**One-person cleanroom air shower with automatic doors**

**Who needs it**
- Electronics and pharmaceutical plants. People carry lint from the gowning room into the cleanroom; strong, filtered air jets must take it off on the way.

**What it must do**
- Blow one person clean with jets that site staff can aim, at 20 m/s or more at the outlet until the filters are due for change.
- Filter the air to class H13 of EN 1822.
- Never have both doorways open in normal use. If the air fails, the person must not get into the cleanroom.
- Open a doorway fully within 2 s. A closing door may press with 150 N at most, our door-safety limit.
- Let a person out by hand when power is lost.

**Where it goes**
- Overall size within 1,950 wide, 1,450 deep and 2,650 mm high. The gowning side stays free for service.
- A 50 mm partition closes against both sides.
- Every module passes a doorway 900 × 2,000 mm.
- Clear way through of at least 650 mm.
- Mass up to 700 kg.
- Supply from above: 380 V, 50 Hz, three phases, neutral and earth, fused at 16 A.

**What it must bear**
- A 130 kg person on the floor.
- A 250 N shoulder push on walls and shut doors.
- Daily wiping with 70 % isopropanol on surfaces in the cabin.

**Service**
- Filters, blowers and door drives can be reached without moving the unit.

**Business**
- 200 units a year.
- Works cost of €9,000 at most, with little money tied up in tooling.

**Design reasoning**

**What the air has to do**

The jets set the size of everything behind them. I take 20 outlets of 35 mm: eight in each wall and four in the ceiling. At 865 m³/h a side, 0.48 m³/s through 0.0192 m² gives 25 m/s. Outlets of 40 mm would bring the same flow down to 19 m/s, under the target.

The total of 1,730 m³/h is too much for one stock 610 × 610 × 76 filter rated at 1,000 m³/h, so there are two filters, each with its own blower. The jet itself takes ½ × 1.2 × 25² = 375 Pa. Grille, filters and passages add an estimated 275 Pa. A 230 mm wheel at 2,800 rpm on a 0.55 kW three-phase motor should give about 900 Pa, which leaves some 250 Pa for a loading filter. That estimate needs a test.

**Blowers low, filters upright**

One blower on the roof would need ducts up from the low return grilles and service from a ladder. I put a blower at the foot of each side cabinet instead. Air enters a low grille and pre-filter, rises through the blower and the upright HEPA filter, and leaves through the wall panel. A riser from each cabinet feeds a shared roof box. The box has no flap, so one blower must not run on alone.

**Doors that fit beside the cabin**

Hinged 800 mm doors would swing far beyond the 1,450 mm depth. A single sliding leaf, about 815 mm wide, would reach 1,215 mm from the centre; with the other cabinet ending at 850 mm, that makes 2,065 mm overall. At 400 mm/s it would also take 2.4 s to open.

Two leaves of 415 mm, each moving 400 mm, fit across the ends of 450 mm cabinets. With ramps of 1 m/s² they open in 0.8 + 240/400 = 1.4 s. This fixes the body at 800 + 2 × 450 = 1,700 mm.

One belt joins both leaves, so one motor moves them and one bolt holds them. The motor's 2 N m on a 19.1 mm pitch radius gives 105 N. Two glazed leaves of about 25 kg need 50 N of that to accelerate. Acetal rollers run on an aluminium track. Jamb and pocket lip stay 4 to 7 mm from the leaf, too narrow for a finger.

**A bolt that lets go**

Each bolt is thrown by a solenoid and returned by a spring. Without current, its cone, 35° a side, also lets a pull on the leaf drive it back. Flush pulls then open the leaves by hand. In normal use the controller keeps at least one doorway bolted, and each door's open relay blocks the other's. A pressure switch across each HEPA filter proves flow; without it the exit stays bolted and the entry opens.

**Sealing the filter, aiming the jet**

A filter clamped by feel may leak or crush its gasket. Two bars press each filter until they land on 81 mm sleeves: 76 mm of frame plus 5 mm of gasket, squeezed from 8 mm.

Each nozzle is a 100 mm hollow ball that tilts 45°. It bears on a plastic ring, so steel does not rub on steel, and a sponge ring behind holds it and seals.

**A floor that can be lifted and washed**

The perforated tread stands on five ribs, each over a 50 × 25 × 2 mm joist. Taking 1,500 N at mid-span of one joist alone, 1,500 × 800/4 over 2,260 mm³ gives about 130 MPa; 304 yields at about 210 MPa. The tread lifts out of a dirt pan. The price of this depth is a step of 145 mm from the room's floor. That is no higher than an ordinary stair's, but easily overlooked in bare steel: to prevent falls, each sill carries a yellow non-slip edge strip, 35 mm wide, outside the leaves.

**Metal and processes at 200 a year**

The cabin's sheet metal and the ducts and chambers for filtered air are 304 stainless, which takes isopropanol without a coating that could chip. Blower housings, wheels and door hangers lie outside the filtered air, so zinc-plated mild steel saves money there.

Walls, decks and covers are laser cut and folded, because 200 sets would not repay press tools. This asks for constant sheet thickness and open corner reliefs. Cabinet walls are 1.2 mm, the outer ones with welded hat sections; at 2 mm, some 10 m² of wall would add about 65 kg of stainless. Frames are sawn tube.

Quantity changes the answer for small repeated pieces. Nozzle shells, 4,000 of each a year, are spun over simple formers. Their seat rings are moulded and the 9,600 fan blades are stamped. The track is extruded, since its rail, shelf and screw ribs would otherwise be separate pieces.

**Bought parts**

Filters, motors, door gear motors, belts, bolts, light curtains, sensors, switchgear, touchscreen, glazing and levelling feet are bought. The mains inlet sits on the roof, where the supply arrives.

**Putting it together on site**

1. Level the welded base, bolt on both cabinets, then slide in the blowers and jack them up onto their outlet gaskets.
2. Fit the control plate and main cables, the roof box and the top frame.
3. Lay the tread, clamp the filters and close the cabin panels.
4. At each end fit track, leaves, motor and belt, then door frame, fascias and header cover.
5. Fit the roof sheets and isolator, close the electrical covers, seal the joints and test.

A body welded in one piece would save screws but could not pass the 900 mm doorway.

**Check against the brief**

- **Overall size:** met; 1,743 × 1,280 × 2,384 mm over handle, sensors and inlet, within 1,950 × 1,450 × 2,650 mm.
- **Clear way:** met; 720 mm between opposite nozzles at their worst tilt, where 650 mm is asked.
- **Modules through the doorway:** met; a cabinet lying down is under 500 mm wide and 1,100 mm high, and the base on edge is 145 mm wide and 1,200 mm high; the doorway is 900 × 2,000 mm.
- **Partition:** met; each side has a plain band 85 mm wide near the exit for the 50 mm partition.
- **Mass:** estimated at 530 kg, to be weighed; 15 % more, 610 kg, would still pass the limit of 700 kg.
- **Jet speed:** to be tested; 25 m/s at the design flow, an estimated 22 m/s with a spent filter.
- **Aimable jets:** met; 45° each way.
- **Filter class:** met by the H13 filters; leakage round them is to be tested.
- **Opening time:** met by calculation, 1.6 s: 0.2 s for the bolt and 1.4 s for the leaves, of the 2 s allowed.
- **Closing force:** to be tested; the controller limits the drive to 100 N, twice what accelerates the leaves. A limit of 150 N would leave no margin for their impact, which may also call for a lower speed.
- **Interlock and failed air:** missed in a power cut and after a stop, when the exit comes free; otherwise provided for, to be tested on each unit.
- **Way out without power:** to be tested for hand force. Both doorways come free, as they do when a stop button is pressed, so the interlock is lost until power returns and the safety relay is reset. The entry must come free for escape, but the exit must not, and that is not yet solved. To keep the unblown out, the exit needs a latch that a spring throws and current withdraws; the cleanroom must then have another way out.
- **130 kg on the floor:** to be tested; the joist has margin, but a heel between two ribs is not settled: the 3 mm perforated tread must first be worked out over its 250 mm span, and stiffened if it yields.
- **250 N push:** to be tested. Only the last 14.5 mm of a shut leaf's width, at its trailing edge, stands in its floor guide. The leaf's twist and the side loads on guide and hangers, with the push at the leading edge, must be worked out before release.
- **Supply:** met; five-pole 16 A inlet, 1.4 kW, and 3.6 A in the busiest phase against the 16 A fuse.
- **Wiping:** met by bare 304 on the cabin's sheet metal; to be tested on the polycarbonate lamp cover and stop button, and on the presence sensor's lens, whose plastic is not settled and must be specified for alcohol; met on the sensor's reflector. Alcohol crazes acrylic, so the reflector has a glass face in a stainless housing.
- **Service:** met; filters and blowers come out through the cabin, and each door drive lies behind the covers at its own end, the exit's on the cleanroom side.
- **Cost:** not costed; parts, labour and tooling must be priced against the €9,000 before release. Folded sheet, plated steel outside the clean air, stock filters and few moulds serve it.

**An open exit**

The exit latch is not in the model that follows, and holds up its release. Its nose must let a closing leaf past and yet hold against a pull, and the buyer must confirm the cleanroom's other way out.

design.py (build123d, millimetres) builds the pieces and their assembly, and ends with product, the parts list, where each made piece names the folder of its shop programs. Its other words: bodies: what moves as one, the first standing still; joins: how the copies of a body hold; joints: a tree, each at 0 in the pose drawn; stops: copies that meet at the end of a range; couples: gears, screws, belts and cables; order: each copy with the way it comes from, and how far; show: about six seconds of the product at work; bends: pressed aside as the other moves; carries: the load of its use; yearly: how many are made in a year; spec: the ratings, loads, sizes and flows of such a product; drives: what moves each axis; tools: tool points with their payload; harnesses: wires and cables with their ends, holds and runs, cut to length. Part 1 of 7:

FILE: design.py
import math
from collections import namedtuple

from build123d import *


# Sizes and places are those of the right cabinet and of the entry. The left cabinet and the exit are these after half a turn about z,
# without switchgear and screen, and with steel in place of glass.

# Body
WIDTH, DEPTH, BODY_H, LEG_H = 1700, 1200, 2250, 90
DOORWAY_W, DOORWAY_H = 800, 1950
TUBE, TUBE_R = 50, 4  # square tube of the base and of the top frame
TUBE_WALL, BASE_WALL = 2, 3  # of the top frame, and of the base, which is tapped
SKIN, PANEL, PLATE, BRACKET = 1.2, 1.5, 2, 3  # sheet thicknesses
INNER_X, OUTER_X, FACE_Y = DOORWAY_W / 2, WIDTH / 2, -DEPTH / 2
BEARER_X, SIDE_RAIL_X, LONG_RAIL_Y = INNER_X + TUBE / 2, OUTER_X - TUBE / 2, FACE_Y + TUBE / 2
BASE_Z, ROOF_Z = LEG_H + TUBE, LEG_H + BODY_H
FLOOR_Z, CEILING_Z, EAVES_Z = BASE_Z + PLATE, BASE_Z + DOORWAY_H, ROOF_Z - TUBE
WALL_H, WALL_Z = EAVES_Z - FLOOR_Z, (EAVES_Z + FLOOR_Z) / 2
TALL_BEND_R = TUBE_R - SKIN  # full-height panels are as round as the tubes beside them
CORNER_GAP = 0.2  # between the walls of a folded pan
EDGE = 0.5  # chamfer on turned pieces
VENT_D = 3  # lets the air out of a tube that is welded shut

# Base and floor
FOOT_D, FOOT_H, FOOT_THREAD, FOOT_STUD, FOOT_PLATE_T = 48, 6, 12, 50, 4  # levelling feet, screwed right in
FOOT_HEX, FOOT_NUT_H = 8, 10.8  # the stud ends in a hexagon for the spanner
JOIST_H, JOIST_YS, SILL_JOIST_Y = 25, (-460, -250, 0, 250, 460), 517  # a rib of the tread stands over each joist
STRIP_W, STRIP_L, PLUG_WELD_D, PLUG_WELD_OFFSET = 20, 940, 8, 20  # lies in a tube and doubles its tapped wall
TREAD_W, TREAD_L = 758, 974
TREAD_T, TREAD_H, RIB, RIB_L = 3, 18, 20, 742
TREAD_HOLE, TREAD_PITCH, TREAD_GRID = 10, 50, (15, 18)
HAND_SLOT, HAND_SLOT_PITCH, HAND_SLOT_Y = (110, 30), 350, -425
DIRT_PAN_W, DIRT_PAN_Z = 764, FLOOR_Z - TREAD_T - RIB - SKIN
EDGE_STRIP_L, EDGE_STRIP_W, EDGE_STRIP_T = 790, 35, 1  # marks the step, between the jambs

# Side cabinet
CABINET_L = 980
END_Y, CABINET_X = -CABINET_L / 2, (INNER_X + OUTER_X) / 2
DECK_W, DECK_L, DECK_RIM = OUTER_X - INNER_X - 2 * SKIN, CABINET_L - 2 * SKIN, 20
FAN_DECK_Z, UPPER_DECK_Z, TOP_RING_RIM = 670, 1980, 50
DOOR_LIP, DOOR_LIP_TOP, POCKET_LIP, WALL_LAP = 30, 2145, 60, 25  # flanges that reach into the door pocket
LIP_RETURN, LIP_RETURN_Z, LIP_BACKING = 18, 168, 25  # above the floor guide the lip turns into the pocket and carries a brush
WINDOW_L, COVER_LAP = 800, 30  # service openings
FAN_WINDOW, CHAMBER_WINDOW, BAY_WINDOW = (185, 625), (695, 1935), (2000, 2250)  # their lower and upper edges
STANDOFF_D, STANDOFF_L, COVER_RIM = 7.1, 8, 7.8  # the covers' screws clamp on standoffs
HANGING_EYE, HANGING_LIFT = 10.5, 10  # a nozzle panel hangs by keyholes on its two upper corner screws
TAPE_W, TAPE_T, TAPE_GAP = 10, 10, STANDOFF_L - SKIN  # foam tape inside the screws: width, free and squeezed
COVER_X = INNER_X - TAPE_GAP - PANEL
CONDUIT_D, CONDUIT_XY, CONDUIT_OVER = 25, (800, 430), 10  # blower cable through the pressure chamber
RISER_D, RISER_X, RISER_Z = 114.3, 490, 2157  # air to the roof box
ROUND_WALL = 1.5  # of conduit and riser
STIFFENER_L, STIFFENER_W, STIFFENER_H, STIFFENER_ZS = 700, 60, 15, (920, 1170, 1700)  # hat sections on the walls under pressure

# Filters
GRILLE_L, GRILLE_H, GRILLE_Z, GRILLE_DEEP = 640, 410, 385, 7.5
SLOT_L, SLOT_W, SLOT_PITCH, SLOT_GRID = 60, 6, (68, 17), (8, 20)
GRILLE_PITCH = (604, 350)
PREFILTER_L, PREFILTER_H, PREFILTER_T, PREFILTER_RIM, WELL_DEEP = 560, 360, 25, 12, 18.5  # G4 panel
HEPA, HEPA_T, HEPA_WINDOW, HEPA_Z, PLEATS = 610, 76, 570, 1080, 50  # stock frame 610 x 610 x 76
HEPA_GASKET, HEPA_GAP = 8, 5  # free and squeezed
SEAT_X, SEAT_L, SEAT_TOP, SEAT_WINDOW = 700, 720, 1430, 560  # the whole gasket bears, wherever the filter stands in its pocket
FILTER_GUIDE_W, FILTER_GUIDE_H, FILTER_SHELF_H, FILTER_PLAY = 20, 40, 60, 8  # 4 at each side of the filter and 8 over it
FILTER_GUIDE_L = HEPA + FILTER_PLAY + 2 * FILTER_GUIDE_W
HEPA_X = SEAT_X - HEPA_GAP - HEPA_T
CLAMP_BAR_L, CLAMP_BAR_W, CLAMP_BAR_H, CLAMP_PITCH, CLAMP_STUD_L = 710, 40, 25, (680, 600), 100
CLAMP_STOP_D = 12
SWITCH_XY, SWITCH_D, SWITCH_H, SWITCH_PITCH, SWITCH_PORTS = (560, 420), 76, 58, 96, ((-10, -45), (10, -45))  # proves the flow, and warns of a spent HEPA
HOSE_D, BARB_D, BARB_L, UNION_THREAD, UNION_L, UNION_HEX_H = 6, 5, 12, 8, 10, 4
TAP_Y, DECK_TAP_XS, SEAT_TAP_X = 240, (535, 585), 775  # pressure taps behind and ahead of the HEPA

# Nozzles
NOZZLE_Y, NOZZLE_LOW, NOZZLE_PITCH, NOZZLE_ROWS = 245, 815, 345, 4
CEILING_NOZZLE_X = 245
NOZZLE_D, NOZZLE_T, NOZZLE_PORT, NOZZLE_PCD = 155, 1, 128, 142
BALL_D, BALL_SUNK, BALL_INLET, JET_D, SPOUT_L, SPOUT_ROOT = 100, 33, 54, 35, 62, 39  # lengths from the ball's centre
SOCKET_BORE, SOCKET_LIP_D, SOCKET_LIP_Z, NOZZLE_TILT = 95, 104, 17, 45
SEAT_RING_D, SEAT_RING_T = 101, 3
RING_BORE, RING_CORD, RING_Z = 95, 7, -11.8  # sponge cord, squeezed to 4.6 between ball and retainer
RETAINER_BORE, RETAINER_FOOT_D, RETAINER_Z = 96.4, 105, -15
PANEL_RIB_H, PANEL_RIB_L = 20, 790  # hat sections between the rows

# Blower: x across, y up, z from the motor plate toward the inlet
# It gives 900 Pa static at 865 m3/h for 0.43 kW: the jets leave at 28 m/s with a new HEPA filter, and at 22 m/s with a spent one.
BLOWER_X, BLOWER_Z, BLOWER_RPM = 635, 395, 2800
SCROLL_W, SCROLL_RIM, SCROLL_FOOT = 126, 10, 27
SCROLL_OUT, SCROLL_LOW, SCROLL_IN, SCROLL_HIGH, SCROLL_RADII, TONGUE_R = 195, 172, 150, 128, (183, 159, 138), 10
OUTLET_W, OUTLET_H, OUTLET_RIM, OUTLET_GASKET, OUTLET_GAP = 126, 216, 14, 10, 6.5
OUTLET_X, COLLAR_Z = SCROLL_OUT - OUTLET_W / 2, BLOWER_Z + OUTLET_H + 2 * PLATE + OUTLET_GAP
WHEEL_D, WHEEL_EYE, WHEEL_Z, WHEEL_T, BLADES, BLADE_L, BLADE_T = 230, 180, 8, 1.5, 24, 84, 1  # forward-curved
BLADE_PCD, BLADE_LEAN, BLADE_TURN, BLADE_LEG, BLADE_R = 210, 20, 70, 15, 16
BLADE_TAB, TAB_PLAY = 28, 0.2  # the tabs span so many degrees of the blade's curve
BLADE_CENTRE = (BLADE_R + BLADE_T) / math.cos(math.radians(BLADE_TURN / 2))
HUB_D, HUB_COLLAR, HUB_Z, HUB_L, HUB_SCREW_Z, KEYWAY_TOP = 34, 60, 5, 24, 18, 9.3  # keyway to DIN 6885
INLET_D, INLET_RING_D, INLET_PORT, INLET_PCD, INLET_T, INLET_DEEP, INLET_R = 172, 262, 234, 248, 1, 31, 20
GUARD_T, GUARD_RINGS, GUARD_PITCH, GUARD_GAP, GUARD_SPOKE, GUARD_SPOKES = 2, 9, 10, 7.5, 3, 8
MOUNT_D, MOUNT_H, MOUNT_STUD, MOUNT_TAP, MOUNT_XS, MOUNT_YS = 20, 20, 18, 7, (540, 775), (-110, 190)
MOUNT_RAIL_W, MOUNT_RAIL_H, SKID_L = 60, 30, 340
MOUNT_NUT_H, MOUNT_LIFT = 3, 8  # the blower slides in low; nuts on its mounts then jack it up by so much onto its gasket
SKID_Z = FLOOR_Z + MOUNT_RAIL_H + MOUNT_NUT_H + MOUNT_LIFT + MOUNT_H
MOTOR_FLANGE, MOTOR_SPIGOT, MOTOR_PCD, MOTOR_TAP = 105, 70, 85, 11  # IEC 71 B14
MOTOR_SHAFT, MOTOR_SHAFT_L, MOTOR_KEY, MOTOR_KEY_TOP = 14, 30, 5, 9  # IEC 71 B14
MOTOR_D, MOTOR_L, MOTOR_COWL, MOTOR_BOX, MOTOR_BOX_TOP, MOTOR_BOX_Z, MOTOR_GLAND_Y = 138, 213, 55, 94, 112, -95, 88
MOTOR_NECK, MOTOR_FINS, COWL_SLOTS, COWL_SLOT_L, COOLING_VANES, COOLING_VANE_R = 37, 24, 16, 36, 7, 30
MOTOR_LID_H, MOTOR_BOX_FLOOR, MOTOR_POST_H, MOTOR_POST_PITCH, MOTOR_POST_Z = 8, 74, 12, 16, -66  # in the terminal box: U, V, W and earth

# Roof
ROOF_BOX_W, ROOF_BOX_H, ROOF_BOX_LIP, ROOF_LAP, SIDE_ROOF_LAP = 790, 135, 30, 18, 30
CEILING_ANGLE_W, CEILING_ANGLE_H, TRIM_UPTURN = 35, 20, 15  # the roof box lies on an angle at each wall
PORT_D, SLEEVE_FLANGE, SLEEVE_L, SLEEVE_T, SLEEVE_GRIP = 115, 126, 25, 3, 0.8  # a rubber sleeve joins each riser to the roof box
PORT_NOTCH_D = 120  # in the upright of the ceiling angle, 4 clear of the sleeve
BULKHEAD_RIM, BULKHEAD_DROP, BULKHEAD_PLAY = 15, 20, 3  # they shut the roof void off from the exit's drive space
KEY_HOLE = 20  # the top frame's screws sit inside its tubes
LID_RIM, LID_GAP = 7.2, STANDOFF_L - PANEL
LID_Z = CEILING_Z + ROOF_BOX_H + LID_GAP
CEILING_STIFFENER_Y, LID_STIFFENER_Y = 70, 165
LAMP, LAMP_T, LAMP_RIM, LAMP_BUSH_D, DIFFUSER_T = 300, 10, 15, 12, 2
GLAND_D, GLAND_H, GLAND_NECK = 20, 27, 8  # M20 x 1.5
GLAND_PITCH, GLAND_TAP, GLAND_DRILLED = 1.5, 10, 15  # a tapped seat for it: depths of the thread and of its core hole

# Door frame and fascias
JAMB_W, JAMB_DEEP, JAMB_WALL, LINTEL_H = 25, 40, 1.5, 35
JAMB_X, JAMB_Y = INNER_X + JAMB_W / 2, FACE_Y + JAMB_DEEP / 2
EAVES_GAP = 5  # jambs, fascias and header covers stand so far short of the top rail, and a lip seal closes the gap
FRAME_H = WALL_H - EAVES_GAP
FRAME_Z = FLOOR_Z + FRAME_H / 2
EAVES_SEAL_W, EAVES_SEAL_BASE, EAVES_SEAL_Y = 12, 1, FACE_Y + 9
CLEAT_L, CLEAT_W, CLEAT_HOLE, CLEAT_SET = 45, 21, 30, 4  # slots let the door frame lie 4 either way, across and in height
FASCIA_W, FASCIA_RIM, FASCIA_SEAM = OUTER_X - INNER_X - JAMB_W, 18, 1
FASCIA_FIX_ZS = (-960, -320, 320, 960)  # a stud into the jamb and a screw in the outer wall at each
HEADER_PLAY, HEADER_RIM, HEADER_FIX_X = 0.5, 25, 300
LINTEL_SLEEVE_D, LINTEL_SLEEVE_WALL = 10, 2
HEADER_H = EAVES_Z - EAVES_GAP - CEILING_Z - LINTEL_H - HEADER_PLAY
BELT_GUARD_LAP, BELT_GUARD_KNEE, BELT_GUARD_H, BELT_GUARD_LEAN = 25, 20, 29, 4  # from the lintel's upper rear edge
KEY_SLOT = 10  # through the belt guard, before the setting screws of the shut leaves
SCREEN_X, SCREEN_Z, BEZEL, BEZEL_T, SCREEN = 620, 1758, (220, 148), 6, (158, 87)
STATUS_LAMP_XY, STATUS_LAMP_D = (92, -50), 5
SCREEN_CUT, SCREEN_BACK, SCREEN_HOOK_Z, SCREEN_SUNK = (197, 135), 39, -15, 2
SCREEN_PLUG, SCREEN_PLUGS, SCREEN_PLUG_PITCH = "pluggable 3.81 5", 4, 33
RADAR_Z, RADAR_W, RADAR_TOP_W, RADAR_H, RADAR_DEEP, RADAR_LENS = 2162, 190, 168, 52, 40, 144
RADAR_BUSH_D, RADAR_BUSH_L, RADAR_TAP, RADAR_SCREW_UP = 10, 8, 10, 8
CURTAIN_X, CURTAIN_Z, CURTAIN_L, CURTAIN_W, CURTAIN_H, CURTAIN_PITCH = 430, 1150, 1660, 20, 24, 1700
BEAMS, BEAM_PITCH, BEAM_D, BEAM_OUT = 16, 100, 8, 16

# Leaves
LEAF_W, LEAF_H, LEAF_T, LEAF_Y, LEAF_Z, STROKE = 415, 1963, 30, -540, 152, 400
STILE_W, LEAF_RAIL_H, BEAD, EDGE_SEAL = 35, 50, 10, 2.5
LEAF_X, LEAF_TOP, STILE_L = EDGE_SEAL + LEAF_W / 2, LEAF_Z + LEAF_H, LEAF_H - 2 * PANEL
LIGHT_W, LIGHT_H = LEAF_W - 2 * STILE_W, LEAF_H - 2 * LEAF_RAIL_H  # the opening between the tubes
BEAD_W, BEAD_WALL, LEAF_RAIL_WALL = 32, 1.5, 2
# Glass and steel infill lie 2 behind the stiles' faces. Jamb and lip stay 4 to 7 from the leaf over its whole stroke: under the 8 of EN 16005.
INFILL_T, GLASS_T, GLASS_SPACER, INFILL_SKIN, INFILL_RIM, INFILL_EDGE = 26, 4, 10, 0.8, 12, 4
CHANNEL_BASE, CHANNEL_SQUEEZE = 2, 0.2  # rubber between glass and bead
PANE_W, PANE_H = (size - 2 * (BEAD_WALL + CHANNEL_BASE) for size in (LIGHT_W, LIGHT_H))
RAIL_PLUG_T, RAIL_PLUG_PLAY, STILE_SCREW_PITCH, STILE_KEY_HOLE = 6, 0.4, 20, 12  # a glazed leaf's trailing stile unscrews
PULL_CUT, PULL_CUT_R, PULL_FLANGE = (136, 26), 6, (146, 30)  # a flush pull in the cabin's face of each leading stile
PULL_L, PULL_W, PULL_DEEP, PULL_T = 120, 24, 16, 0.8  # its recess and its sheet
KICK_TOP, KICK_RAIL_H, KICK_RAIL_T = 670, 15, 3
KICK_H = KICK_TOP - KICK_RAIL_H - LEAF_Z - LEAF_RAIL_H - INFILL_EDGE
LUG_L, LUG_H, LUG_T, LUG_PITCH, LUG_SCREW_Z, LUG_NOTCH, LEAF_SET = 80, 27, 6, 50, 2133, 16, 3  # a leaf is set 3 up or down
GUIDE_L, GUIDE_H, GUIDE_FLOOR, GUIDE_PLAY, GUIDE_PITCH, GUIDE_SCREW_Y = 44, 24, 3, 0.5, 20, 30
GUIDE_W, GUIDE_WALL, GUIDE_LEAD = 60, 4, (2, 1)
GUIDE_SLOT = LEAF_T + 2 * GUIDE_PLAY
BRUSH_W, SILL_BRUSH_H, JAMB_BRUSH_H, JAMB_BRUSH_ZS = 7, 8, 6, (170, 2093)  # stiles, rails and threshold press the brushes in by 1
THRESHOLD_W, THRESHOLD_L = 20, 2 * BEARER_X - GUIDE_L - 1  # level with the floor of the guides
SEAL_W, SEAL_BASE, SEAL_LIP, SEAL_LIP_YS, SEAL_SQUEEZE = 20, 1.2, 0.6, (3, 6), 0.5

# Door operator
TRACK_L, TRACK_Z, TRACK_H, TRACK_T, TRACK_SHELF = 1610, 2150, 135, 4, 57
TRACK_RIB, TRACK_RIB_H, STOP_Z, DRIVE_RIB = 8, 14, 2186, 25  # tapped ribs: one at the stops, two about the belt
RAIL_R, RAIL_Z, RIB_Y, TRACK_EDGE_R = 4, 2162, END_Y - TRACK_RIB, 0.8
SHELF_HOLE_X, SHELF_HOLE_D = 510, 16  # the light curtains' cables come up here
ROLLER_D, ROLLER_TREAD_D, ROLLER_W, ROLLER_PITCH, SPACER_L = 40, 34, 14, 60, 5
BEARING_BORE, BEARING_D, BEARING_W, BEARING_PRESS = 8, 22, 7, 0.08  # 608
ROLLER_GROOVE_R, ROLLER_BORE, SPACER_D = RAIL_R + 0.2, 19, 12
CIRCLIP_T, CIRCLIP_GROOVE, CIRCLIP_SLOT, CIRCLIP_GAP = 1, 23, 1.1, 5  # DIN 472, for a bore of 22
ROLLER_Z, HANGER_Y = RAIL_Z + RAIL_R + ROLLER_TREAD_D / 2, LEAF_Y - BEARING_W / 2 - SPACER_L
HANGER_L, HANGER_T, HANGER_PITCH, HANGER_TAB, STOP_H, ARM_SCREW_ZS, ARM_FOOT_Z = 116, 4, 220, 22.5, 28, (-17, 9), -26
LEAD_X = LEAF_X - HANGER_PITCH / 2  # the hanger that the belt pulls
COUNTER_D, COUNTER_W, COUNTER_HUB_D, COUNTER_HUB_L, COUNTER_PLAY = 30, 8, 12, 15, 0.3  # anti-rise roller under the track
COUNTER_Z = TRACK_Z - COUNTER_PLAY - COUNTER_D / 2
BUFFER_D, BUFFER_L, BUFFER_STUD, BUFFER_OUT, BUFFER_SET = 20, 15, 18, 39, 3  # a buffer screws 3 in or out, and its nut locks it
STOP_T, STOP_BEND_R, STOP_SCREW_XS, STOP_FACE = 6, 8, (12, 32), -BUFFER_L - BUFFER_SET
BELT_Y, BELT_Z, PULLEY_X, IDLER_X = -520, 2247, 680, -660
BELT_W, BELT_PITCH, BELT_BACK, BELT_LAND, BELT_TOOTH = 15, 5, 1.17, 0.57, 1.95  # HTD 5M
PULLEY_TEETH, PULLEY_FLANGE, PULLEY_W, PULLEY_HUB, PULLEY_HUB_L, PULLEY_BORE, PULLEY_KEY = 24, 42, 20, 27, 8, 12, 4
PITCH_R = PULLEY_TEETH * BELT_PITCH / (2 * math.pi)
BELT_CLAMP_L, BELT_CLAMP_W, BELT_CLAMP_T, BELT_CLAMP_PITCH, BELT_GROOVE = 40, 36, 6, 23, (3.2, 2.2)
GEARBOX_Y, GEARBOX_W, GEARBOX_H, GEARBOX_PCD, GEARBOX_BOSS, CAN_D, CAN_L = -542, 70, 60, 50, 26, 52, 110
IDLER_POST_D, IDLER_POST_L, IDLER_SPIGOT, IDLER_SLOT_X, IDLER_SLOT_L = 18, 8, 12, -38, 20
IDLER_TAB_X, ANCHOR_X, ANCHOR_SCREW_X, TENSION_OUT, TENSION_TAB_W = 30, 45, 72, 18, 22  # the tabs stand between the belt's runs
MOTOR_FOOT_XS = (55, 75)
# The bolt's cone is too steep to lock itself: without current, a pull on the leaf drives it in. Thrown home, the solenoid holds it against a pull of 400 N.
BOLT_D, BOLT_STROKE, BOLT_PLAY, BOLT_TAPER = 16, 10, 1, 35
BOLT_CASE, SHUT_CASE, DRIVER_CASE, CASE_EAR = (90, 34, 26), (12, 26, 17), (160, 40, 24), 8
FLAG_W, FLAG_LAP, SHUT_OFFSET = 20, 2, 2  # the flag covers the whole face of the shut sensor until the leaf is 6 open
BOLT_X, SHUT_X, DRIVER_X = LEAD_X + HANGER_L / 2 + BOLT_D / 2 + BOLT_PLAY, HANGER_L / 2 - LEAD_X + SHUT_OFFSET, 375
DRIVER_PLUGS = {  # in the controller's ends, clear of belt and hangers: plug, end, height
    "motor": ("Micro-Fit 2x5", 1, 13), "receiver": ("Micro-Fit 2x2", 1, 0), "supply": ("Micro-Fit 2x4", 1, -13),
    "bolt": ("Micro-Fit 1x2", -1, 15), "approach": ("Micro-Fit 1x4", -1, 6), "shut": ("Micro-Fit 1x3", -1, -3), "emitter": ("Micro-Fit 2x2", -1, -13)}
DOOR_SPEED, DOOR_FORCE, DOOR_PEAK = 400, 100, 100  # 200 rpm and 2 N m on 120 mm a turn; the controller limits the peak, and ramps at 1 m/s2

# Electrics
STOP_BUTTON_YZ, STOP_BUTTON_HOLE, STOP_BUTTON_TRAVEL = (-450, 1650), 22.3, 5
STOP_BUTTON_THREAD, STOP_BUTTON_NECK, CONTACT_PLATE, CONTACT_L = 22, 13, 6, 12  # a short body, which the exit leaf passes behind
CONTACT_H, CONTACT_PITCH = 38, 10
OPEN_BUTTON_Z, OPEN_BUTTON_D, OPEN_BUTTON_T, OPEN_BUTTON_SUNK, OPEN_BUTTON_TRAVEL = 1550, 17, 2.8, 0.3, 3  # under the cabin's stop button
OPEN_BEZEL_D, OPEN_BEZEL_H, OPEN_BARREL_D, OPEN_BARREL_L, OPEN_BODY_L = 25, 2.2, 22, 16, 30
OPEN_TAB, OPEN_TAB_EYE, OPEN_TAB_XS = (0.5, 2.8, 7), 1.2, (-5.5, 0, 5.5)  # make contact, common, break contact
OPEN_NUT_FLATS, OPEN_NUT_BORE, OPEN_NUT_H, OPEN_NUT_Z = 25, 22.08, 3, -2
PROBE_Z, PROBE_D, PROBE_L, REFLECTOR_L = 740, 18, 50, 12
REFLECTOR_GLASS_D, REFLECTOR_GLASS_T = 28, 2
CONTROL_X, CONTROL_L, CONTROL_H, CONTROL_FOOT, DIN_Y, DIN_Z, DIN_L = 660, 780, 280, 42, 63, 2125, 640
DIN_W, DIN_H, DIN_HOOK = 35, 7.5, 5.5  # top-hat rail to EN 60715
DEVICES = {  # width, height, depth, height of the front, depth of the shoulders, terminals a side
    "End stop": (8, 45, 30, 30, 22, 0), "Motor breaker": (54, 90, 75, 45, 50, 4),
    "Contactor": (45, 58, 73, 35, 51, 5), "Control breaker": (35.6, 85, 68, 45, 44, 2), "Power supply": (60, 125, 113, 100, 100, 4),
    "Safety relay": (45, 100, 115, 75, 95, 8), "PLC": (110, 100, 70, 50, 47.5, 18),
    "Terminal": (5.2, 65, 42, 40, 28, 1), "Earth terminal": (6.2, 65, 42, 40, 28, 1), "Two-level terminal": (5.2, 70, 50, 45, 28, 1),
    "Fuse terminal": (6.2, 57.8, 65, 35, 31.5, 1)}
TIERED, TIER = ("Terminal", "Earth terminal", "Two-level terminal"), 7  # these have a second clamp so far above each shoulder
BRIDGED, BRIDGES, BRIDGE_PIN, ENTRY_DEEP = 4, (4, 8), 2, 6  # four terminals are bridged after the fourth and after the eighth
DEVICE_ROW = ("End stop", *["Motor breaker", "Contactor", "Earth terminal"] * 2, *["Terminal"] * 4, "Control breaker", "Earth terminal",
              "End stop", "Power supply", "End stop",  # these two stops leave air beside the supply
              "Safety relay", "PLC", "Earth terminal", "Fuse terminal", *["Terminal"] * 11, *["Two-level terminal"] * 5, "End stop")
ISOLATOR_Y, ISOLATOR_Z, ISOLATOR_PLATE, ISOLATOR_PLATE_T, ISOLATOR_PITCH = -420, 1600, 100, 4, 84  # in the right side wall, by the entry
ISOLATOR_BODY, ISOLATOR_CUT, ISOLATOR_WAYS, ISOLATOR_ENTRY_Z = (54, 66, 56), (64, 84), 5, -36  # four poles, and a through terminal for the earth
ISOLATOR_BEZEL, ISOLATOR_BEZEL_T, ISOLATOR_SHAFT, ISOLATOR_SOCKET = 64, 8, 14, 20
ISOLATOR_WELL_W, ISOLATOR_WELL_DEEP, ISOLATOR_WELL_ZS = 110, 80, (1510, 1770)  # keeps the switch out of the pressure chamber
DUCT_W, DUCT_H, DUCT_OFFSET, DUCT_SLOT, DUCT_SLOT_PITCH, DUCT_BARB = 30, 45, 110, 8, 20, 0.5  # one above and one below the rail
BOARD_Y, BOARD_W, BOARD_H, BOARD_T, BOARD_R = -322, 125, 110, 1.6, 3  # relay board
BOARD_POSTS, BOARD_POST_D, BOARD_POST_L = (114, 98), 4.2, 12
BLOCK_Y, BLOCK_PITCH, BLOCK_ENTRY = 48, 5, (5, 5)  # its terminal blocks, and how far out and up their wires leave
BLOCKS = {"supply": (38, -1, 4), "commands": (-26, -1, 5), "entry": (-35, 1, 5), "exit": (35, 1, 5), "lamp": (12, 1, 2)}  # middle, edge, poles
MAINS_CONDUIT_D, MAINS_CONDUIT_WALL, MAINS_CONDUIT_YS = 24, 3, (ISOLATOR_Y + 25, ISOLATOR_Y - 25)  # down to the isolator, and up again
MAINS_XY, MAINS_FLANGE, MAINS_FLANGE_T, MAINS_PITCH, MAINS_BACK_D, MAINS_BACK_L = (760, MAINS_CONDUIT_YS[0]), 75, 6, 60, 46, 80
MAINS_CARRIER_D, MAINS_CARRIER_L = 38, 20  # carries the inlet's terminals, under its hood
MAINS_SHROUD_D, MAINS_SHROUD_L, MAINS_PIN_PCD = 56, 37, 26.5  # IEC 60309, 16 A, five poles
EYE_T, EYE_BITE = 0.8, 0.2  # a ring terminal under its nut, and how far a toothed washer bites into it

# Cables and what holds them
Cable = namedtuple("Cable", "kind mm2 d")
MAINS_CABLE, BLOWER_CABLE, DOOR_CABLE = Cable("5G2.5", 2.5, 10.6), Cable("4G1.5", 1.5, 8), Cable("8x0.5", 0.5, 7.6)
BUTTON_CABLE, STOP_CABLE, SCREEN_CABLE = Cable("6x0.5", 0.5, 6.7), Cable("4x0.5", 0.5, 5.7), Cable("2x2x0.34 screened", 0.34, 5.1)
THREE_CORE, TWO_CORE, PROBE_CABLE = Cable("3x0.5", 0.5, 5.1), Cable("2x0.5", 0.5, 5), Cable("3x0.34", 0.34, 5)
SENSOR_CABLE, SHUT_CABLE, ENCODER_CABLE = Cable("3x0.25", 0.25, 4.3), Cable("3x0.14", 0.14, 3.5), Cable("5x0.14 screened", 0.14, 4.7)
EARTH_WIRE = Cable("2.5 mm2 green-yellow", 2.5, 3.7)
SOCKETS = {  # width, height and depth; a round one's bore and depth
    "Micro-Fit 1x2": (7, 4, 6), "Micro-Fit 1x3": (10, 4, 6), "Micro-Fit 1x4": (13, 4, 6), "Micro-Fit 2x2": (7, 7, 6), "Micro-Fit 2x4": (13, 7, 6),
    "Micro-Fit 2x5": (16, 7, 6), SCREEN_PLUG: (20, 11.2, 6), "M8 3": (6.5, 7), "M12 4": (10, 9)}
GROMMET_BORE, TIE_MOUNT, TIE_MOUNT_H, TIE_BRIDGE = 15, 19, 4.5, 9
TIE_SLOT, TIE_SLOT_PITCH, TIE_HOLE, TIE_HOLE_PITCH = (6, 3), 18, 4, 12  # a bundle lies on the land between two slots in sheet, or two holes in the track
PLATE_TIE_YS, PLATE_TIE_UP = range(-300, 301, 120), 80  # behind the control plate, from the middle of the rail

# Holes for fasteners, by thread
CLEAR = {3: 3.2, 3.5: 4, 4: 4.5, 4.8: 5.5, 5: 5.5, 6: 6.6, 8: 8.2}
PILOT = {3.5: 2.8, 4.8: 3.8}
FLOAT = {5: 9, 6: 10}  # where one weldment is screwed to another
CAPTIVE_WASHER = {5: (15, 1.2), 6: (18, 1.6)}  # outside and thickness, over those holes
STUD_FLANGE, EARTH_FLANGE, STUD_NECK, STUD_HOLE = (7.5, 1), (12, 1.5), 2, 8  # weld studs M6, to ISO 13918 PT; an earth lug lies on a wide flange
CLINCH = {5: (6.4, 8.7, 2), 6: (8.7, 11, 4)}  # shank, body, height
TOOTHED_T = 0.7  # M6, to DIN 6798
SUNK_HEAD_D = 11.2  # M5, to ISO 10642

# Rows of screws
CABINET_SCREW_YS, TOP_SCREW_YS, ROOF_BOX_SCREW_PITCH = (-435, -145, 145, 435), (-435, 30, 435), (756, 800)
TOP_SCREW_INSET, LID_SCREW_INSET = 8, 80
ROOF_SCREW_SPAN, ROOF_SCREW_LAP, HEADER_FIX_Y, FASCIA_SCREW_LAP, FASCIA_STUD_Y = 1000, 10, FACE_Y + 14, 15, FACE_Y + 10
TRACK_END_XS, TRACK_MIDDLE_XS, RADAR_PITCH, SCREEN_CLAMP_PITCH = (470, 785), (-230, 0, 230), 140, 160
CONTROL_STUD_X, CONTROL_STUD_YS, DIN_SCREW_XS, DUCT_SCREW_XS = CONTROL_X - 28, (-320, 0, 320), (-300, 0, 300), (-360, 40, 360)
EARTH_XY, ROOF_BOND_XY, BOND_X, BOND_Y, BOND_Z = (760, 280), (740, 130), 790, -200, 2050

RIGHT, LEFT, REAR, FRONT, UP, DOWN = (1, 0, 0), (-1, 0, 0), (0, 1, 0), (0, -1, 0), (0, 0, 1), (0, 0, -1)
ON, UNDER = (Align.CENTER, Align.CENTER, Align.MIN), (Align.CENTER, Align.CENTER, Align.MAX)
BOTH, HERE, HALF_TURN = (1, -1), Location(), Rot(0, 0, 180)
ABOVE, BELOW = BOTH


# ---------------------------------------------------------------- Seats of the pieces, and the fasteners that they share

def at(x, y, z, way=UP, across=None):
    """A place whose z points along way; on a wall its y is up."""
    return Location(Plane((x, y, z), across or (RIGHT if way in (UP, DOWN) else Vector(UP).cross(Vector(way))), way))


def point(seat, x=0, y=0, z=0):
    return (seat * Pos(x, y, z)).position


def behind(spots, grip):
    """Where the nuts of these screws sit."""
    return [s * Location((0, 0, -grip), (180, 0, 0)) for s in spots]


def and_turned(*spots):
    return [*spots, *[HALF_TURN * s for s in spots]]


def circle_of(pcd, count, start, z=0, way=UP):
    return [Rot(0, 0, start + 360 * k / count) * at(pcd / 2, 0, z, way) for k in range(count)]


def border(seat, w, h, across, high):
    """Places evenly spaced round a rectangle."""
    return [seat * Pos(w * (i / (across - 1) - 0.5), h * (j / (high - 1) - 0.5))
            for i in range(across) for j in range(high) if i in (0, across - 1) or j in (0, high - 1)]


def span(window):
    return window[1] - window[0]


def middle(window):
    return (window[0] + window[1]) / 2


def device_seat(k):
    widths = [DEVICES[name][0] for name in DEVICE_ROW]
    return DIN_RAIL * Pos(sum(widths) / 2 - sum(widths[:k]) - widths[k] / 2, 0, DIN_H - DIN_HOOK)


def wire_entries(name, side):
    """The mouths of a device's clamps on one side, from left to right and from the rail outward."""
    w, h, _, front, shoulder, poles = DEVICES[name]
    tiers = [(h, 0.55 * shoulder), (front, shoulder + TIER)][:2 if name in TIERED else 1]
    return [at((k + 0.5) * w / poles - w / 2, side * y / 2, DIN_HOOK + z, (0, side, 0)) for y, z in tiers for k in range(poles)]


def block_pad(block, pole):
    """Where a pole of a terminal block stands on the relay board."""
    x, edge, poles = BLOCKS[block]
    return x - edge * (pole - (poles - 1) / 2) * BLOCK_PITCH, edge * BLOCK_Y


def frame_seats(z):
    return at(0, LONG_RAIL_Y, z), at(SIDE_RAIL_X, 0, z, UP, REAR), at(BEARER_X, 0, z, UP, REAR)


BASE_LONG, BASE_SIDE, BASE_BEARER = frame_seats(BASE_Z - TUBE / 2)
TOP_LONG, TOP_SIDE, TOP_BEARER = frame_seats(ROOF_Z - TUBE / 2)
STRIPS = [at(x, 0, BASE_Z - 2 * BASE_WALL) for x in (SIDE_RAIL_X, BEARER_X)]
SILL = at(0, (FACE_Y + END_Y) / 2, BASE_Z)
INNER_FRAME, OUTER_WALL = at(INNER_X, 0, WALL_Z, RIGHT), at(OUTER_X - SKIN, 0, WALL_Z, RIGHT)
NEAR_END, FAR_END = at(CABINET_X, END_Y + SKIN, WALL_Z, FRONT), at(CABINET_X, -END_Y - SKIN, WALL_Z, REAR)
CABINET_FLOOR = at(CABINET_X, 0, BASE_Z)
FAN_DECK, UPPER_DECK, TOP_RING = (at(CABINET_X, 0, z, DOWN) for z in (FAN_DECK_Z, UPPER_DECK_Z, EAVES_Z))
FILTER_SEAT = at(SEAT_X, 0, FAN_DECK_Z, RIGHT)
FAN_COVER, NOZZLE_PANEL = (at(COVER_X, 0, middle(w), LEFT) for w in (FAN_WINDOW, CHAMBER_WINDOW))
BAY_COVER = at(OUTER_X + TAPE_GAP + PANEL, 0, middle(BAY_WINDOW), RIGHT)
GRILLE = at(COVER_X + PANEL - STANDOFF_L - SKIN, 0, GRILLE_Z, RIGHT)
BLOWER, MOTOR_SEAT = at(BLOWER_X, SCROLL_W / 2, BLOWER_Z, FRONT), Pos(0, 0, -BRACKET)
SKID = at(middle(MOUNT_XS), middle(MOUNT_YS), SKID_Z)
ROOF_BOX, ROOF_LID = at(0, 0, CEILING_Z), at(0, 0, LID_Z)
ROOF_LEDGE = at(0, END_Y + PANEL, CEILING_Z + ROOF_BOX_H)
CEILING_ANGLE, RISER_PORT = at(INNER_X, 0, CEILING_Z - PANEL), at(ROOF_BOX_W / 2 - PANEL, 0, RISER_Z, LEFT)
MIDDLE_ROOF, SIDE_ROOF = at(0, 0, ROOF_Z), at(CABINET_X, 0, ROOF_Z)
RIGHT_FASCIA, LEFT_FASCIA = at(OUTER_X - FASCIA_W / 2, FACE_Y, FRAME_Z, REAR), at(FASCIA_W / 2 - OUTER_X, FACE_Y, FRAME_Z, REAR, RIGHT)
JAMBS = [at(s * JAMB_X, JAMB_Y, FRAME_Z, FRONT, (0, 0, s)) for s in BOTH]
LINTEL, HEADER = at(0, JAMB_Y, CEILING_Z + LINTEL_H / 2, DOWN), at(0, FACE_Y, CEILING_Z + LINTEL_H + HEADER_H / 2, REAR)
BELT_GUARD = at(0, FACE_Y + JAMB_DEEP, CEILING_Z + LINTEL_H)
RADAR, TOUCHSCREEN = at(0, FACE_Y, RADAR_Z, FRONT), at(SCREEN_X, FACE_Y, SCREEN_Z, FRONT)
TRACK = at(0, END_Y, TRACK_Z)
MOTOR_BRACKET, IDLER = at(PULLEY_X, RIB_Y, BELT_Z, FRONT), at(IDLER_X, RIB_Y, BELT_Z, FRONT)
DOOR_MOTOR = at(PULLEY_X, GEARBOX_Y, BELT_Z, REAR)
BOLT, DRIVER = (at(x, RIB_Y, STOP_Z, FRONT) for x in (BOLT_X, DRIVER_X))
SHUT_SENSOR = at(SHUT_X, RIB_Y - STOP_T, STOP_Z, FRONT)  # on the left shut stop, before the lead hanger's flag: no other steel ever passes it
SHUT_STOPS = [at(s * (LEAD_X - HANGER_L / 2), RIB_Y, STOP_Z, FRONT, (s, 0, 0)) for s in BOTH]
OPEN_STOPS = [at(s * (LEAD_X + HANGER_PITCH + HANGER_L / 2 + STROKE), RIB_Y, STOP_Z, FRONT, (-s, 0, 0)) for s in BOTH]
CONTROL_PLATE, DIN_RAIL = at(CONTROL_X, 0, UPPER_DECK_Z), at(CONTROL_X, DIN_Y, DIN_Z, RIGHT)
DUCTS = {side: at(CONTROL_X, 0, DIN_Z + side * DUCT_OFFSET, RIGHT) for side in BOTH}
BOARD = at(CONTROL_X - PLATE + BOARD_POST_L, BOARD_Y, DIN_Z, RIGHT)
MAINS_INLET, PRESSURE_SWITCH = at(*MAINS_XY, ROOF_Z + SKIN), at(*SWITCH_XY, UPPER_DECK_Z)
ISOLATOR = at(OUTER_X, ISOLATOR_Y, ISOLATOR_Z, RIGHT)
ISOLATOR_WELL = at(OUTER_X - SKIN - ISOLATOR_WELL_DEEP, ISOLATOR_Y, middle(ISOLATOR_WELL_ZS), RIGHT)
STOP_BUTTON, PROBE = at(INNER_X, *STOP_BUTTON_YZ, LEFT), at(COVER_X, 0, PROBE_Z, LEFT)
OPEN_BUTTON = at(INNER_X, STOP_BUTTON_YZ[0], OPEN_BUTTON_Z, LEFT)
EXIT_BUTTON = at(SCREEN_X, -FACE_Y, STOP_BUTTON_YZ[1], REAR)  # a second stop button, on the clean side

WALL_NOZZLES = [at(COVER_X, s * NOZZLE_Y, NOZZLE_LOW + k * NOZZLE_PITCH, LEFT) for s in (-1, 1) for k in range(NOZZLE_ROWS)]
CEILING_NOZZLES = border(at(0, 0, CEILING_Z, DOWN), 2 * CEILING_NOZZLE_X, 2 * NOZZLE_Y, 2, 2)
BEAM_PORTS = [at(INNER_X, s * (END_Y - BEAM_OUT), CURTAIN_Z + (k - (BEAMS - 1) / 2) * BEAM_PITCH, LEFT) for s in BOTH for k in range(BEAMS)]
BLADE_SEATS = [s * Rot(0, 0, BLADE_LEAN) for s in circle_of(BLADE_PCD, BLADES, 0)]

# Ways for cables and hoses
CROSS_Y = 455  # power crosses the roof box so far to the front, signals so far to the rear
CROSS_GROMMETS = {s: at(INNER_X, s * CROSS_Y, 2250, LEFT) for s in BOTH}
END_GROMMETS = [at(826, s * END_Y, TRACK_Z + 10, (0, -s, 0)) for s in BOTH]
DECK_GLANDS = [at(x, -455, UPPER_DECK_Z) for x in (470, 530)]
LID_GLAND = at(0, 0, LID_Z + SKIN)
CONDUIT_ENDS = [at(*CONDUIT_XY, FAN_DECK_Z - CONDUIT_OVER, DOWN), at(*CONDUIT_XY, UPPER_DECK_Z + CONDUIT_OVER)]
MAINS_CONDUIT_X, MAINS_CONDUIT_ZS = 810, (ISOLATOR_WELL_ZS[1] - CONDUIT_OVER, UPPER_DECK_Z + CONDUIT_OVER)
MAINS_CONDUIT_FEET, MAINS_CONDUIT_TOPS = ([at(MAINS_CONDUIT_X, y, z, way) for y in MAINS_CONDUIT_YS] for z, way in zip(MAINS_CONDUIT_ZS, (DOWN, UP)))
INLET_GLAND = at(0, 0, -MAINS_BACK_L, DOWN)
MOTOR_GLAND = at(0, MOTOR_GLAND_Y, MOTOR_BOX_Z - MOTOR_BOX / 2, DOWN)
SWITCH_GLAND = at(0.35 * SWITCH_D, 0, 0.75 * SWITCH_H, RIGHT)
DECK_TAPS, SEAT_TAP = [at(x, TAP_Y, UPPER_DECK_Z) for x in DECK_TAP_XS], at(SEAT_TAP_X, TAP_Y, SEAT_TOP)
SHELF_HOLES = [at(s * SHELF_HOLE_X, END_Y - BEAM_OUT, TRACK_Z, DOWN) for s in BOTH]

# Tie points; a cable runs along their x. Slots and holes first, then mounts for sheet that shows or holds air
RING_TIES = {s: [at(x, s * CROSS_Y, EAVES_Z - PLATE, DOWN, LEFT) for x in (720, 615, 510)] for s in BOTH}
POWER_TIES, SIGNAL_TIES, STOP_TIES = ([at(CONTROL_X - PLATE, s * y, DIN_Z + up, LEFT, (0, s, 0)) for y in PLATE_TIE_YS]
                                      for s, up in ((1, -PLATE_TIE_UP), (-1, PLATE_TIE_UP), (-1, PLATE_TIE_UP - TIE_SLOT_PITCH)))

SENSOR_TIES, MOTOR_TIES, SUPPLY_TIES = ([at(x, END_Y - BEAM_OUT - lane * TIE_HOLE_PITCH, TRACK_Z + TRACK_T) for x in xs]
                                        for lane, xs in ((0, (-440, -320, -200, -80, 65, 190)), (0, (670, 580)), (1, (580, 670, 760))))
SHELF_TIE_HOLES = [at(x, y, TRACK_Z, DOWN) for x, y in sorted({(tie.position.X, tie.position.Y + s * TIE_HOLE_PITCH / 2)
                                                                for tie in SENSOR_TIES + MOTOR_TIES + SUPPLY_TIES for s in BOTH})]
LID_MOUNTS = {s: [at(x, s * CROSS_Y, LID_Z + SKIN) for x in (-280, 0, 280)] for s in BOTH}
LAMP_MOUNT = at(0, LID_STIFFENER_Y, LID_Z + 2 * SKIN + STIFFENER_H, UP, REAR)
MAINS_MOUNTS = [at(830, y, UPPER_DECK_Z, UP, REAR) for y in (-240, 0, 240)]
MAINS_RISE_MOUNT, BLOWER_RISE_MOUNT = (at(x, -END_Y - SKIN, 2130, FRONT, UP) for x in (720, CONDUIT_XY[0]))  # the second in the left cabinet
SWITCH_MOUNTS = [at(680, y, UPPER_DECK_Z, UP, FRONT) for y in (170, -230)]  # in the left cabinet
BUTTON_MOUNTS, PROBE_MOUNTS = ([at(gland.position.X, END_Y + SKIN, z, REAR, UP) for z in zs] for gland, zs in zip(DECK_GLANDS, ((1800,), (900, 1350, 1800))))
LOOP_X, LOOP_Z, COUPLING_Z = 834, 1450, 1720  # a fascia's cable hangs in a loop at the end of the pocket, beyond the open leaf
FASCIA_MOUNTS = [[at(x, s * (FACE_Y + SKIN), z, (0, s, 0), way) for x, z, way in ((750, 1630, RIGHT), (LOOP_X, 1550, DOWN))] for s in BOTH]
POCKET_MOUNTS = [[at(LOOP_X, s * END_Y, z, (0, -s, 0), UP) for z in (1820, 2020)] for s in BOTH]
WEB_MOUNT, EAVES_MOUNT = at(0, END_Y - TRACK_T, BELT_Z, FRONT, DOWN), at(60, FACE_Y + 35, EAVES_Z, DOWN, LEFT)

# Sockets and terminals of the bought units, each in its unit's frame; the wire leaves along z
INLET_ENTRIES = circle_of(MAINS_PIN_PCD, 5, 72, -MAINS_CARRIER_L, DOWN)  # L1, L2, L3, N and earth
ISOLATOR_ENTRIES = {s: [at(((k + 0.5) / ISOLATOR_WAYS - 0.5) * ISOLATOR_BODY[0], s * ISOLATOR_BODY[1] / 2, ISOLATOR_ENTRY_Z, (0, s, 0))
                        for k in range(ISOLATOR_WAYS)] for s in BOTH}
MOTOR_POSTS = [at((k - 1.5) * MOTOR_POST_PITCH, MOTOR_BOX_FLOOR + MOTOR_POST_H, MOTOR_POST_Z, REAR) for k in range(4)]
CONTACT_ENTRIES = {s: at(0, s * CONTACT_H / 2, -CONTACT_PLATE - CONTACT_L / 2, (0, s, 0), RIGHT) for s in BOTH}
DRIVER_SOCKETS = {name: at(end * DRIVER_CASE[0] / 2, y, DRIVER_CASE[2] - PANEL - SOCKETS[plug][0] / 2, (end, 0, 0), UP)
                  for name, (plug, end, y) in DRIVER_PLUGS.items()}  # each close behind the front, where a finger reaches it
SCREEN_SOCKETS = [at((k - (SCREEN_PLUGS - 1) / 2) * SCREEN_PLUG_PITCH, (1 - SCREEN_CUT[1]) / 2, -SCREEN_BACK / 2, FRONT) for k in range(SCREEN_PLUGS)]
CURTAIN_SOCKETS = [at(0, -s * CURTAIN_L / 2, BEAM_OUT, (0, -s, 0)) for s in BOTH]  # one in each end, so that a bar fits either side
LAMP_SOCKET, RADAR_SOCKET, PROBE_SOCKET = at(0, 0, LAMP_T), at(0, 0, -RADAR_BUSH_L, DOWN, REAR), at(0, 0, -PROBE_L, DOWN)

# Screws, each at the face under its head
FLOOR_SCREWS = [at(x, y, FLOOR_Z) for x in (BEARER_X, SIDE_RAIL_X) for y in CABINET_SCREW_YS]
PLUG_WELDS = [s * Pos(0, PLUG_WELD_OFFSET, -PLATE) for s in FLOOR_SCREWS]
TOP_SCREWS = [at(x, y, EAVES_Z + TUBE_WALL) for x in (BEARER_X + TOP_SCREW_INSET, SIDE_RAIL_X - TOP_SCREW_INSET) for y in TOP_SCREW_YS]
FAN_COVER_SCREWS = border(FAN_COVER, WINDOW_L + COVER_LAP, span(FAN_WINDOW) + COVER_LAP, 3, 3)
PANEL_SCREWS = border(NOZZLE_PANEL, WINDOW_L + COVER_LAP, span(CHAMBER_WINDOW) + COVER_LAP, 3, 6)
HANGING_SCREWS = [s for s in PANEL_SCREWS if s.position.Z > CHAMBER_WINDOW[1] and abs(s.position.Y) > WINDOW_L / 2]
BAY_SCREWS = border(BAY_COVER, WINDOW_L + COVER_LAP, span(BAY_WINDOW) + COVER_LAP, 3, 2)
GRILLE_SCREWS = behind(border(GRILLE, *GRILLE_PITCH, 2, 2), 0)
HEPA_STUDS = border(at(SEAT_X, 0, HEPA_Z, LEFT), *CLAMP_PITCH, 2, 2)
MOUNT_SCREWS = [at(x, y, SKID_Z + PLATE) for x in MOUNT_XS for y in MOUNT_YS]
NOZZLE_SCREWS = circle_of(NOZZLE_PCD, 3, 90, NOZZLE_T)
INLET_SCREWS = circle_of(INLET_PCD, 4, 45, SCROLL_W + PLATE + INLET_T + GUARD_T)
MOTOR_SCREWS = circle_of(MOTOR_PCD, 4, 45)
ROOF_BOX_SCREWS = border(at(0, 0, CEILING_Z - PANEL, DOWN), *ROOF_BOX_SCREW_PITCH, 2, 2)
LIP_SCREWS = border(ROOF_LID * Pos(0, 0, SKIN), ROOF_BOX_W - ROOF_BOX_LIP, CABINET_L - 2 * LID_SCREW_INSET, 2, 4)
LEDGE_SCREWS = [ROOF_LID * Pos(k * (INNER_X - LID_SCREW_INSET), END_Y + ROOF_BOX_LIP / 2, SKIN) for k in (-1, 0, 1)]
LID_SCREWS = LIP_SCREWS + and_turned(*LEDGE_SCREWS)
LAMP_SCREWS = border(at(0, 0, CEILING_Z - LAMP_T, DOWN), LAMP - LAMP_RIM, LAMP - LAMP_RIM, 2, 2)
MIDDLE_ROOF_SCREWS = border(MIDDLE_ROOF * Pos(0, 0, SKIN), DOORWAY_W + 2 * ROOF_SCREW_LAP, ROOF_SCREW_SPAN, 2, 3)
SIDE_ROOF_SCREWS = border(SIDE_ROOF * Pos(0, 0, SKIN), SIDE_RAIL_X - BEARER_X - TUBE + 2 * ROOF_SCREW_LAP, ROOF_SCREW_SPAN, 2, 3)
ROOF_SCREWS = MIDDLE_ROOF_SCREWS + and_turned(*SIDE_ROOF_SCREWS)
SILL_CLEATS, HEAD_CLEATS = ([at(s * (INNER_X + JAMB_W + CLEAT_HOLE), FACE_Y + JAMB_DEEP - CLEAT_W / 2, z, way, (s, 0, 0)) for s in BOTH]
                            for z, way in ((FLOOR_Z, UP), (EAVES_Z, DOWN)))
SILL_SCREWS, EAVES_SCREWS = ([c * Pos(0, 0, BRACKET) for c in cleats] for cleats in (SILL_CLEATS, HEAD_CLEATS))
CLEAT_UPRIGHT = at(-CLEAT_HOLE, 0, CLEAT_HOLE, RIGHT, UP)
JAMB_SCREWS = [c * CLEAT_UPRIGHT * Pos(0, 0, BRACKET) for c in HEAD_CLEATS]
HEADER_SCREWS = [at(s * HEADER_FIX_X, HEADER_FIX_Y, CEILING_Z, DOWN) for s in BOTH]
HEADER_NUTS = behind(HEADER_SCREWS, LINTEL_H + SKIN)
KEY_HOLES = [s * Pos(0, 0, TUBE - TUBE_WALL) for s in TOP_SCREWS]
FASCIA_SCREWS = [at(s * OUTER_X, END_Y - POCKET_LIP + FASCIA_SCREW_LAP, FRAME_Z + z, (s, 0, 0)) for s in BOTH for z in FASCIA_FIX_ZS]
FASCIA_STUDS = [at(INNER_X + JAMB_W + SKIN, FASCIA_STUD_Y, FRAME_Z + z, RIGHT) for z in FASCIA_FIX_ZS]
RADAR_SCREWS = [at(s * RADAR_PITCH / 2, FACE_Y + SKIN, RADAR_Z + RADAR_SCREW_UP, REAR) for s in BOTH]
SCREEN_CLAMPS = and_turned(*[Pos(s * SCREEN_CLAMP_PITCH / 2, (SCREEN_CUT[1] - 1) / 2, -SKIN) for s in BOTH])
CURTAINS = [at(s * CURTAIN_X, END_Y, CURTAIN_Z, FRONT, (-s, 0, 0)) for s in BOTH]
CURTAIN_SCREWS = [c * Pos(0, s * CURTAIN_PITCH / 2, PLATE) for c in CURTAINS for s in BOTH]
GUIDES = [at(s * BEARER_X, LEAF_Y, FLOOR_Z) for s in BOTH]
GUIDE_SCREWS = [g * Pos(s * GUIDE_PITCH / 2, GUIDE_SCREW_Y, GUIDE_H) for g in GUIDES for s in BOTH]
TRACK_LOW_Z = (STOP_Z + BELT_Z - DRIVE_RIB) / 2
TRACK_END_SCREWS = [at(s * x, END_Y - TRACK_T, z, FRONT) for s in BOTH for x in TRACK_END_XS for z in (TRACK_LOW_Z, BELT_Z)]
TRACK_MIDDLE_SCREWS = [at(x, END_Y - TRACK_T, TRACK_LOW_Z, FRONT) for x in TRACK_MIDDLE_XS]
STOP_SCREWS = [s * Pos(x, 0, STOP_T) for s in SHUT_STOPS[:1] + OPEN_STOPS for x in STOP_SCREW_XS]
SENSOR_SCREWS = [SHUT_STOPS[1] * Pos(x, 0, STOP_T + BRACKET) for x in STOP_SCREW_XS]
STILE_SCREWS = [at((s * (LEAF_H - LEAF_RAIL_H) + k * STILE_SCREW_PITCH) / 2, STILE_W / 2 - PANEL, 0, FRONT) for s in BOTH for k in BOTH]
STILE_KEY_HOLES = [s * Pos(0, 0, STILE_W - PANEL) for s in STILE_SCREWS]
ARM_SCREWS = [Pos(0, z, 2 * HANGER_T) for z in ARM_SCREW_ZS]
CASE_SCREWS = [seat * Pos(s * (case[0] / 2 + CASE_EAR), 0, BRACKET) for seat, case in ((BOLT, BOLT_CASE), (DRIVER, DRIVER_CASE)) for s in BOTH]
MOTOR_FOOT_SCREWS = [MOTOR_BRACKET * Pos(x, s * DRIVE_RIB, BRACKET) for x in MOTOR_FOOT_XS for s in BOTH]
IDLER_SCREWS = [IDLER * Pos(x, s * DRIVE_RIB, BRACKET) for x in (IDLER_SLOT_X, ANCHOR_SCREW_X) for s in BOTH]
TENSION_NUT = IDLER * at(ANCHOR_X + BRACKET, 0, TENSION_OUT, RIGHT)
GEARBOX_SCREWS = [DOOR_MOTOR * s for s in circle_of(GEARBOX_PCD, 4, 45, BRACKET)]
CONTROL_STUDS = [at(CONTROL_STUD_X, y, UPPER_DECK_Z) for y in CONTROL_STUD_YS]
EARTH_STUD, BOND_STUD = at(*EARTH_XY, UPPER_DECK_Z, UP, LEFT), at(BOND_X, BOND_Y, UPPER_DECK_Z, UP, REAR)  # the wire leaves along x
COVER_STUD, ROOF_STUD = at(OUTER_X + TAPE_GAP, BOND_Y, BOND_Z, LEFT, REAR), at(*ROOF_BOND_XY, ROOF_Z, DOWN, FRONT)
DIN_SCREWS = [DIN_RAIL * Pos(x, 0, 1) for x in DIN_SCREW_XS]
DUCT_SCREWS = [duct * Pos(x, 0, PANEL) for duct in DUCTS.values() for x in DUCT_SCREW_XS]
BOARD_SCREWS = border(BOARD * Pos(0, 0, BOARD_T), *BOARD_POSTS, 3, 2)
MAINS_SCREWS = border(MAINS_INLET * Pos(0, 0, MAINS_FLANGE_T), MAINS_PITCH, MAINS_PITCH, 2, 2)
ISOLATOR_SCREWS = border(ISOLATOR * Pos(0, 0, ISOLATOR_PLATE_T), ISOLATOR_PITCH, ISOLATOR_PITCH, 2, 2)
SWITCH_STUDS = [PRESSURE_SWITCH * Pos(s * SWITCH_PITCH / 2, 0) for s in BOTH]
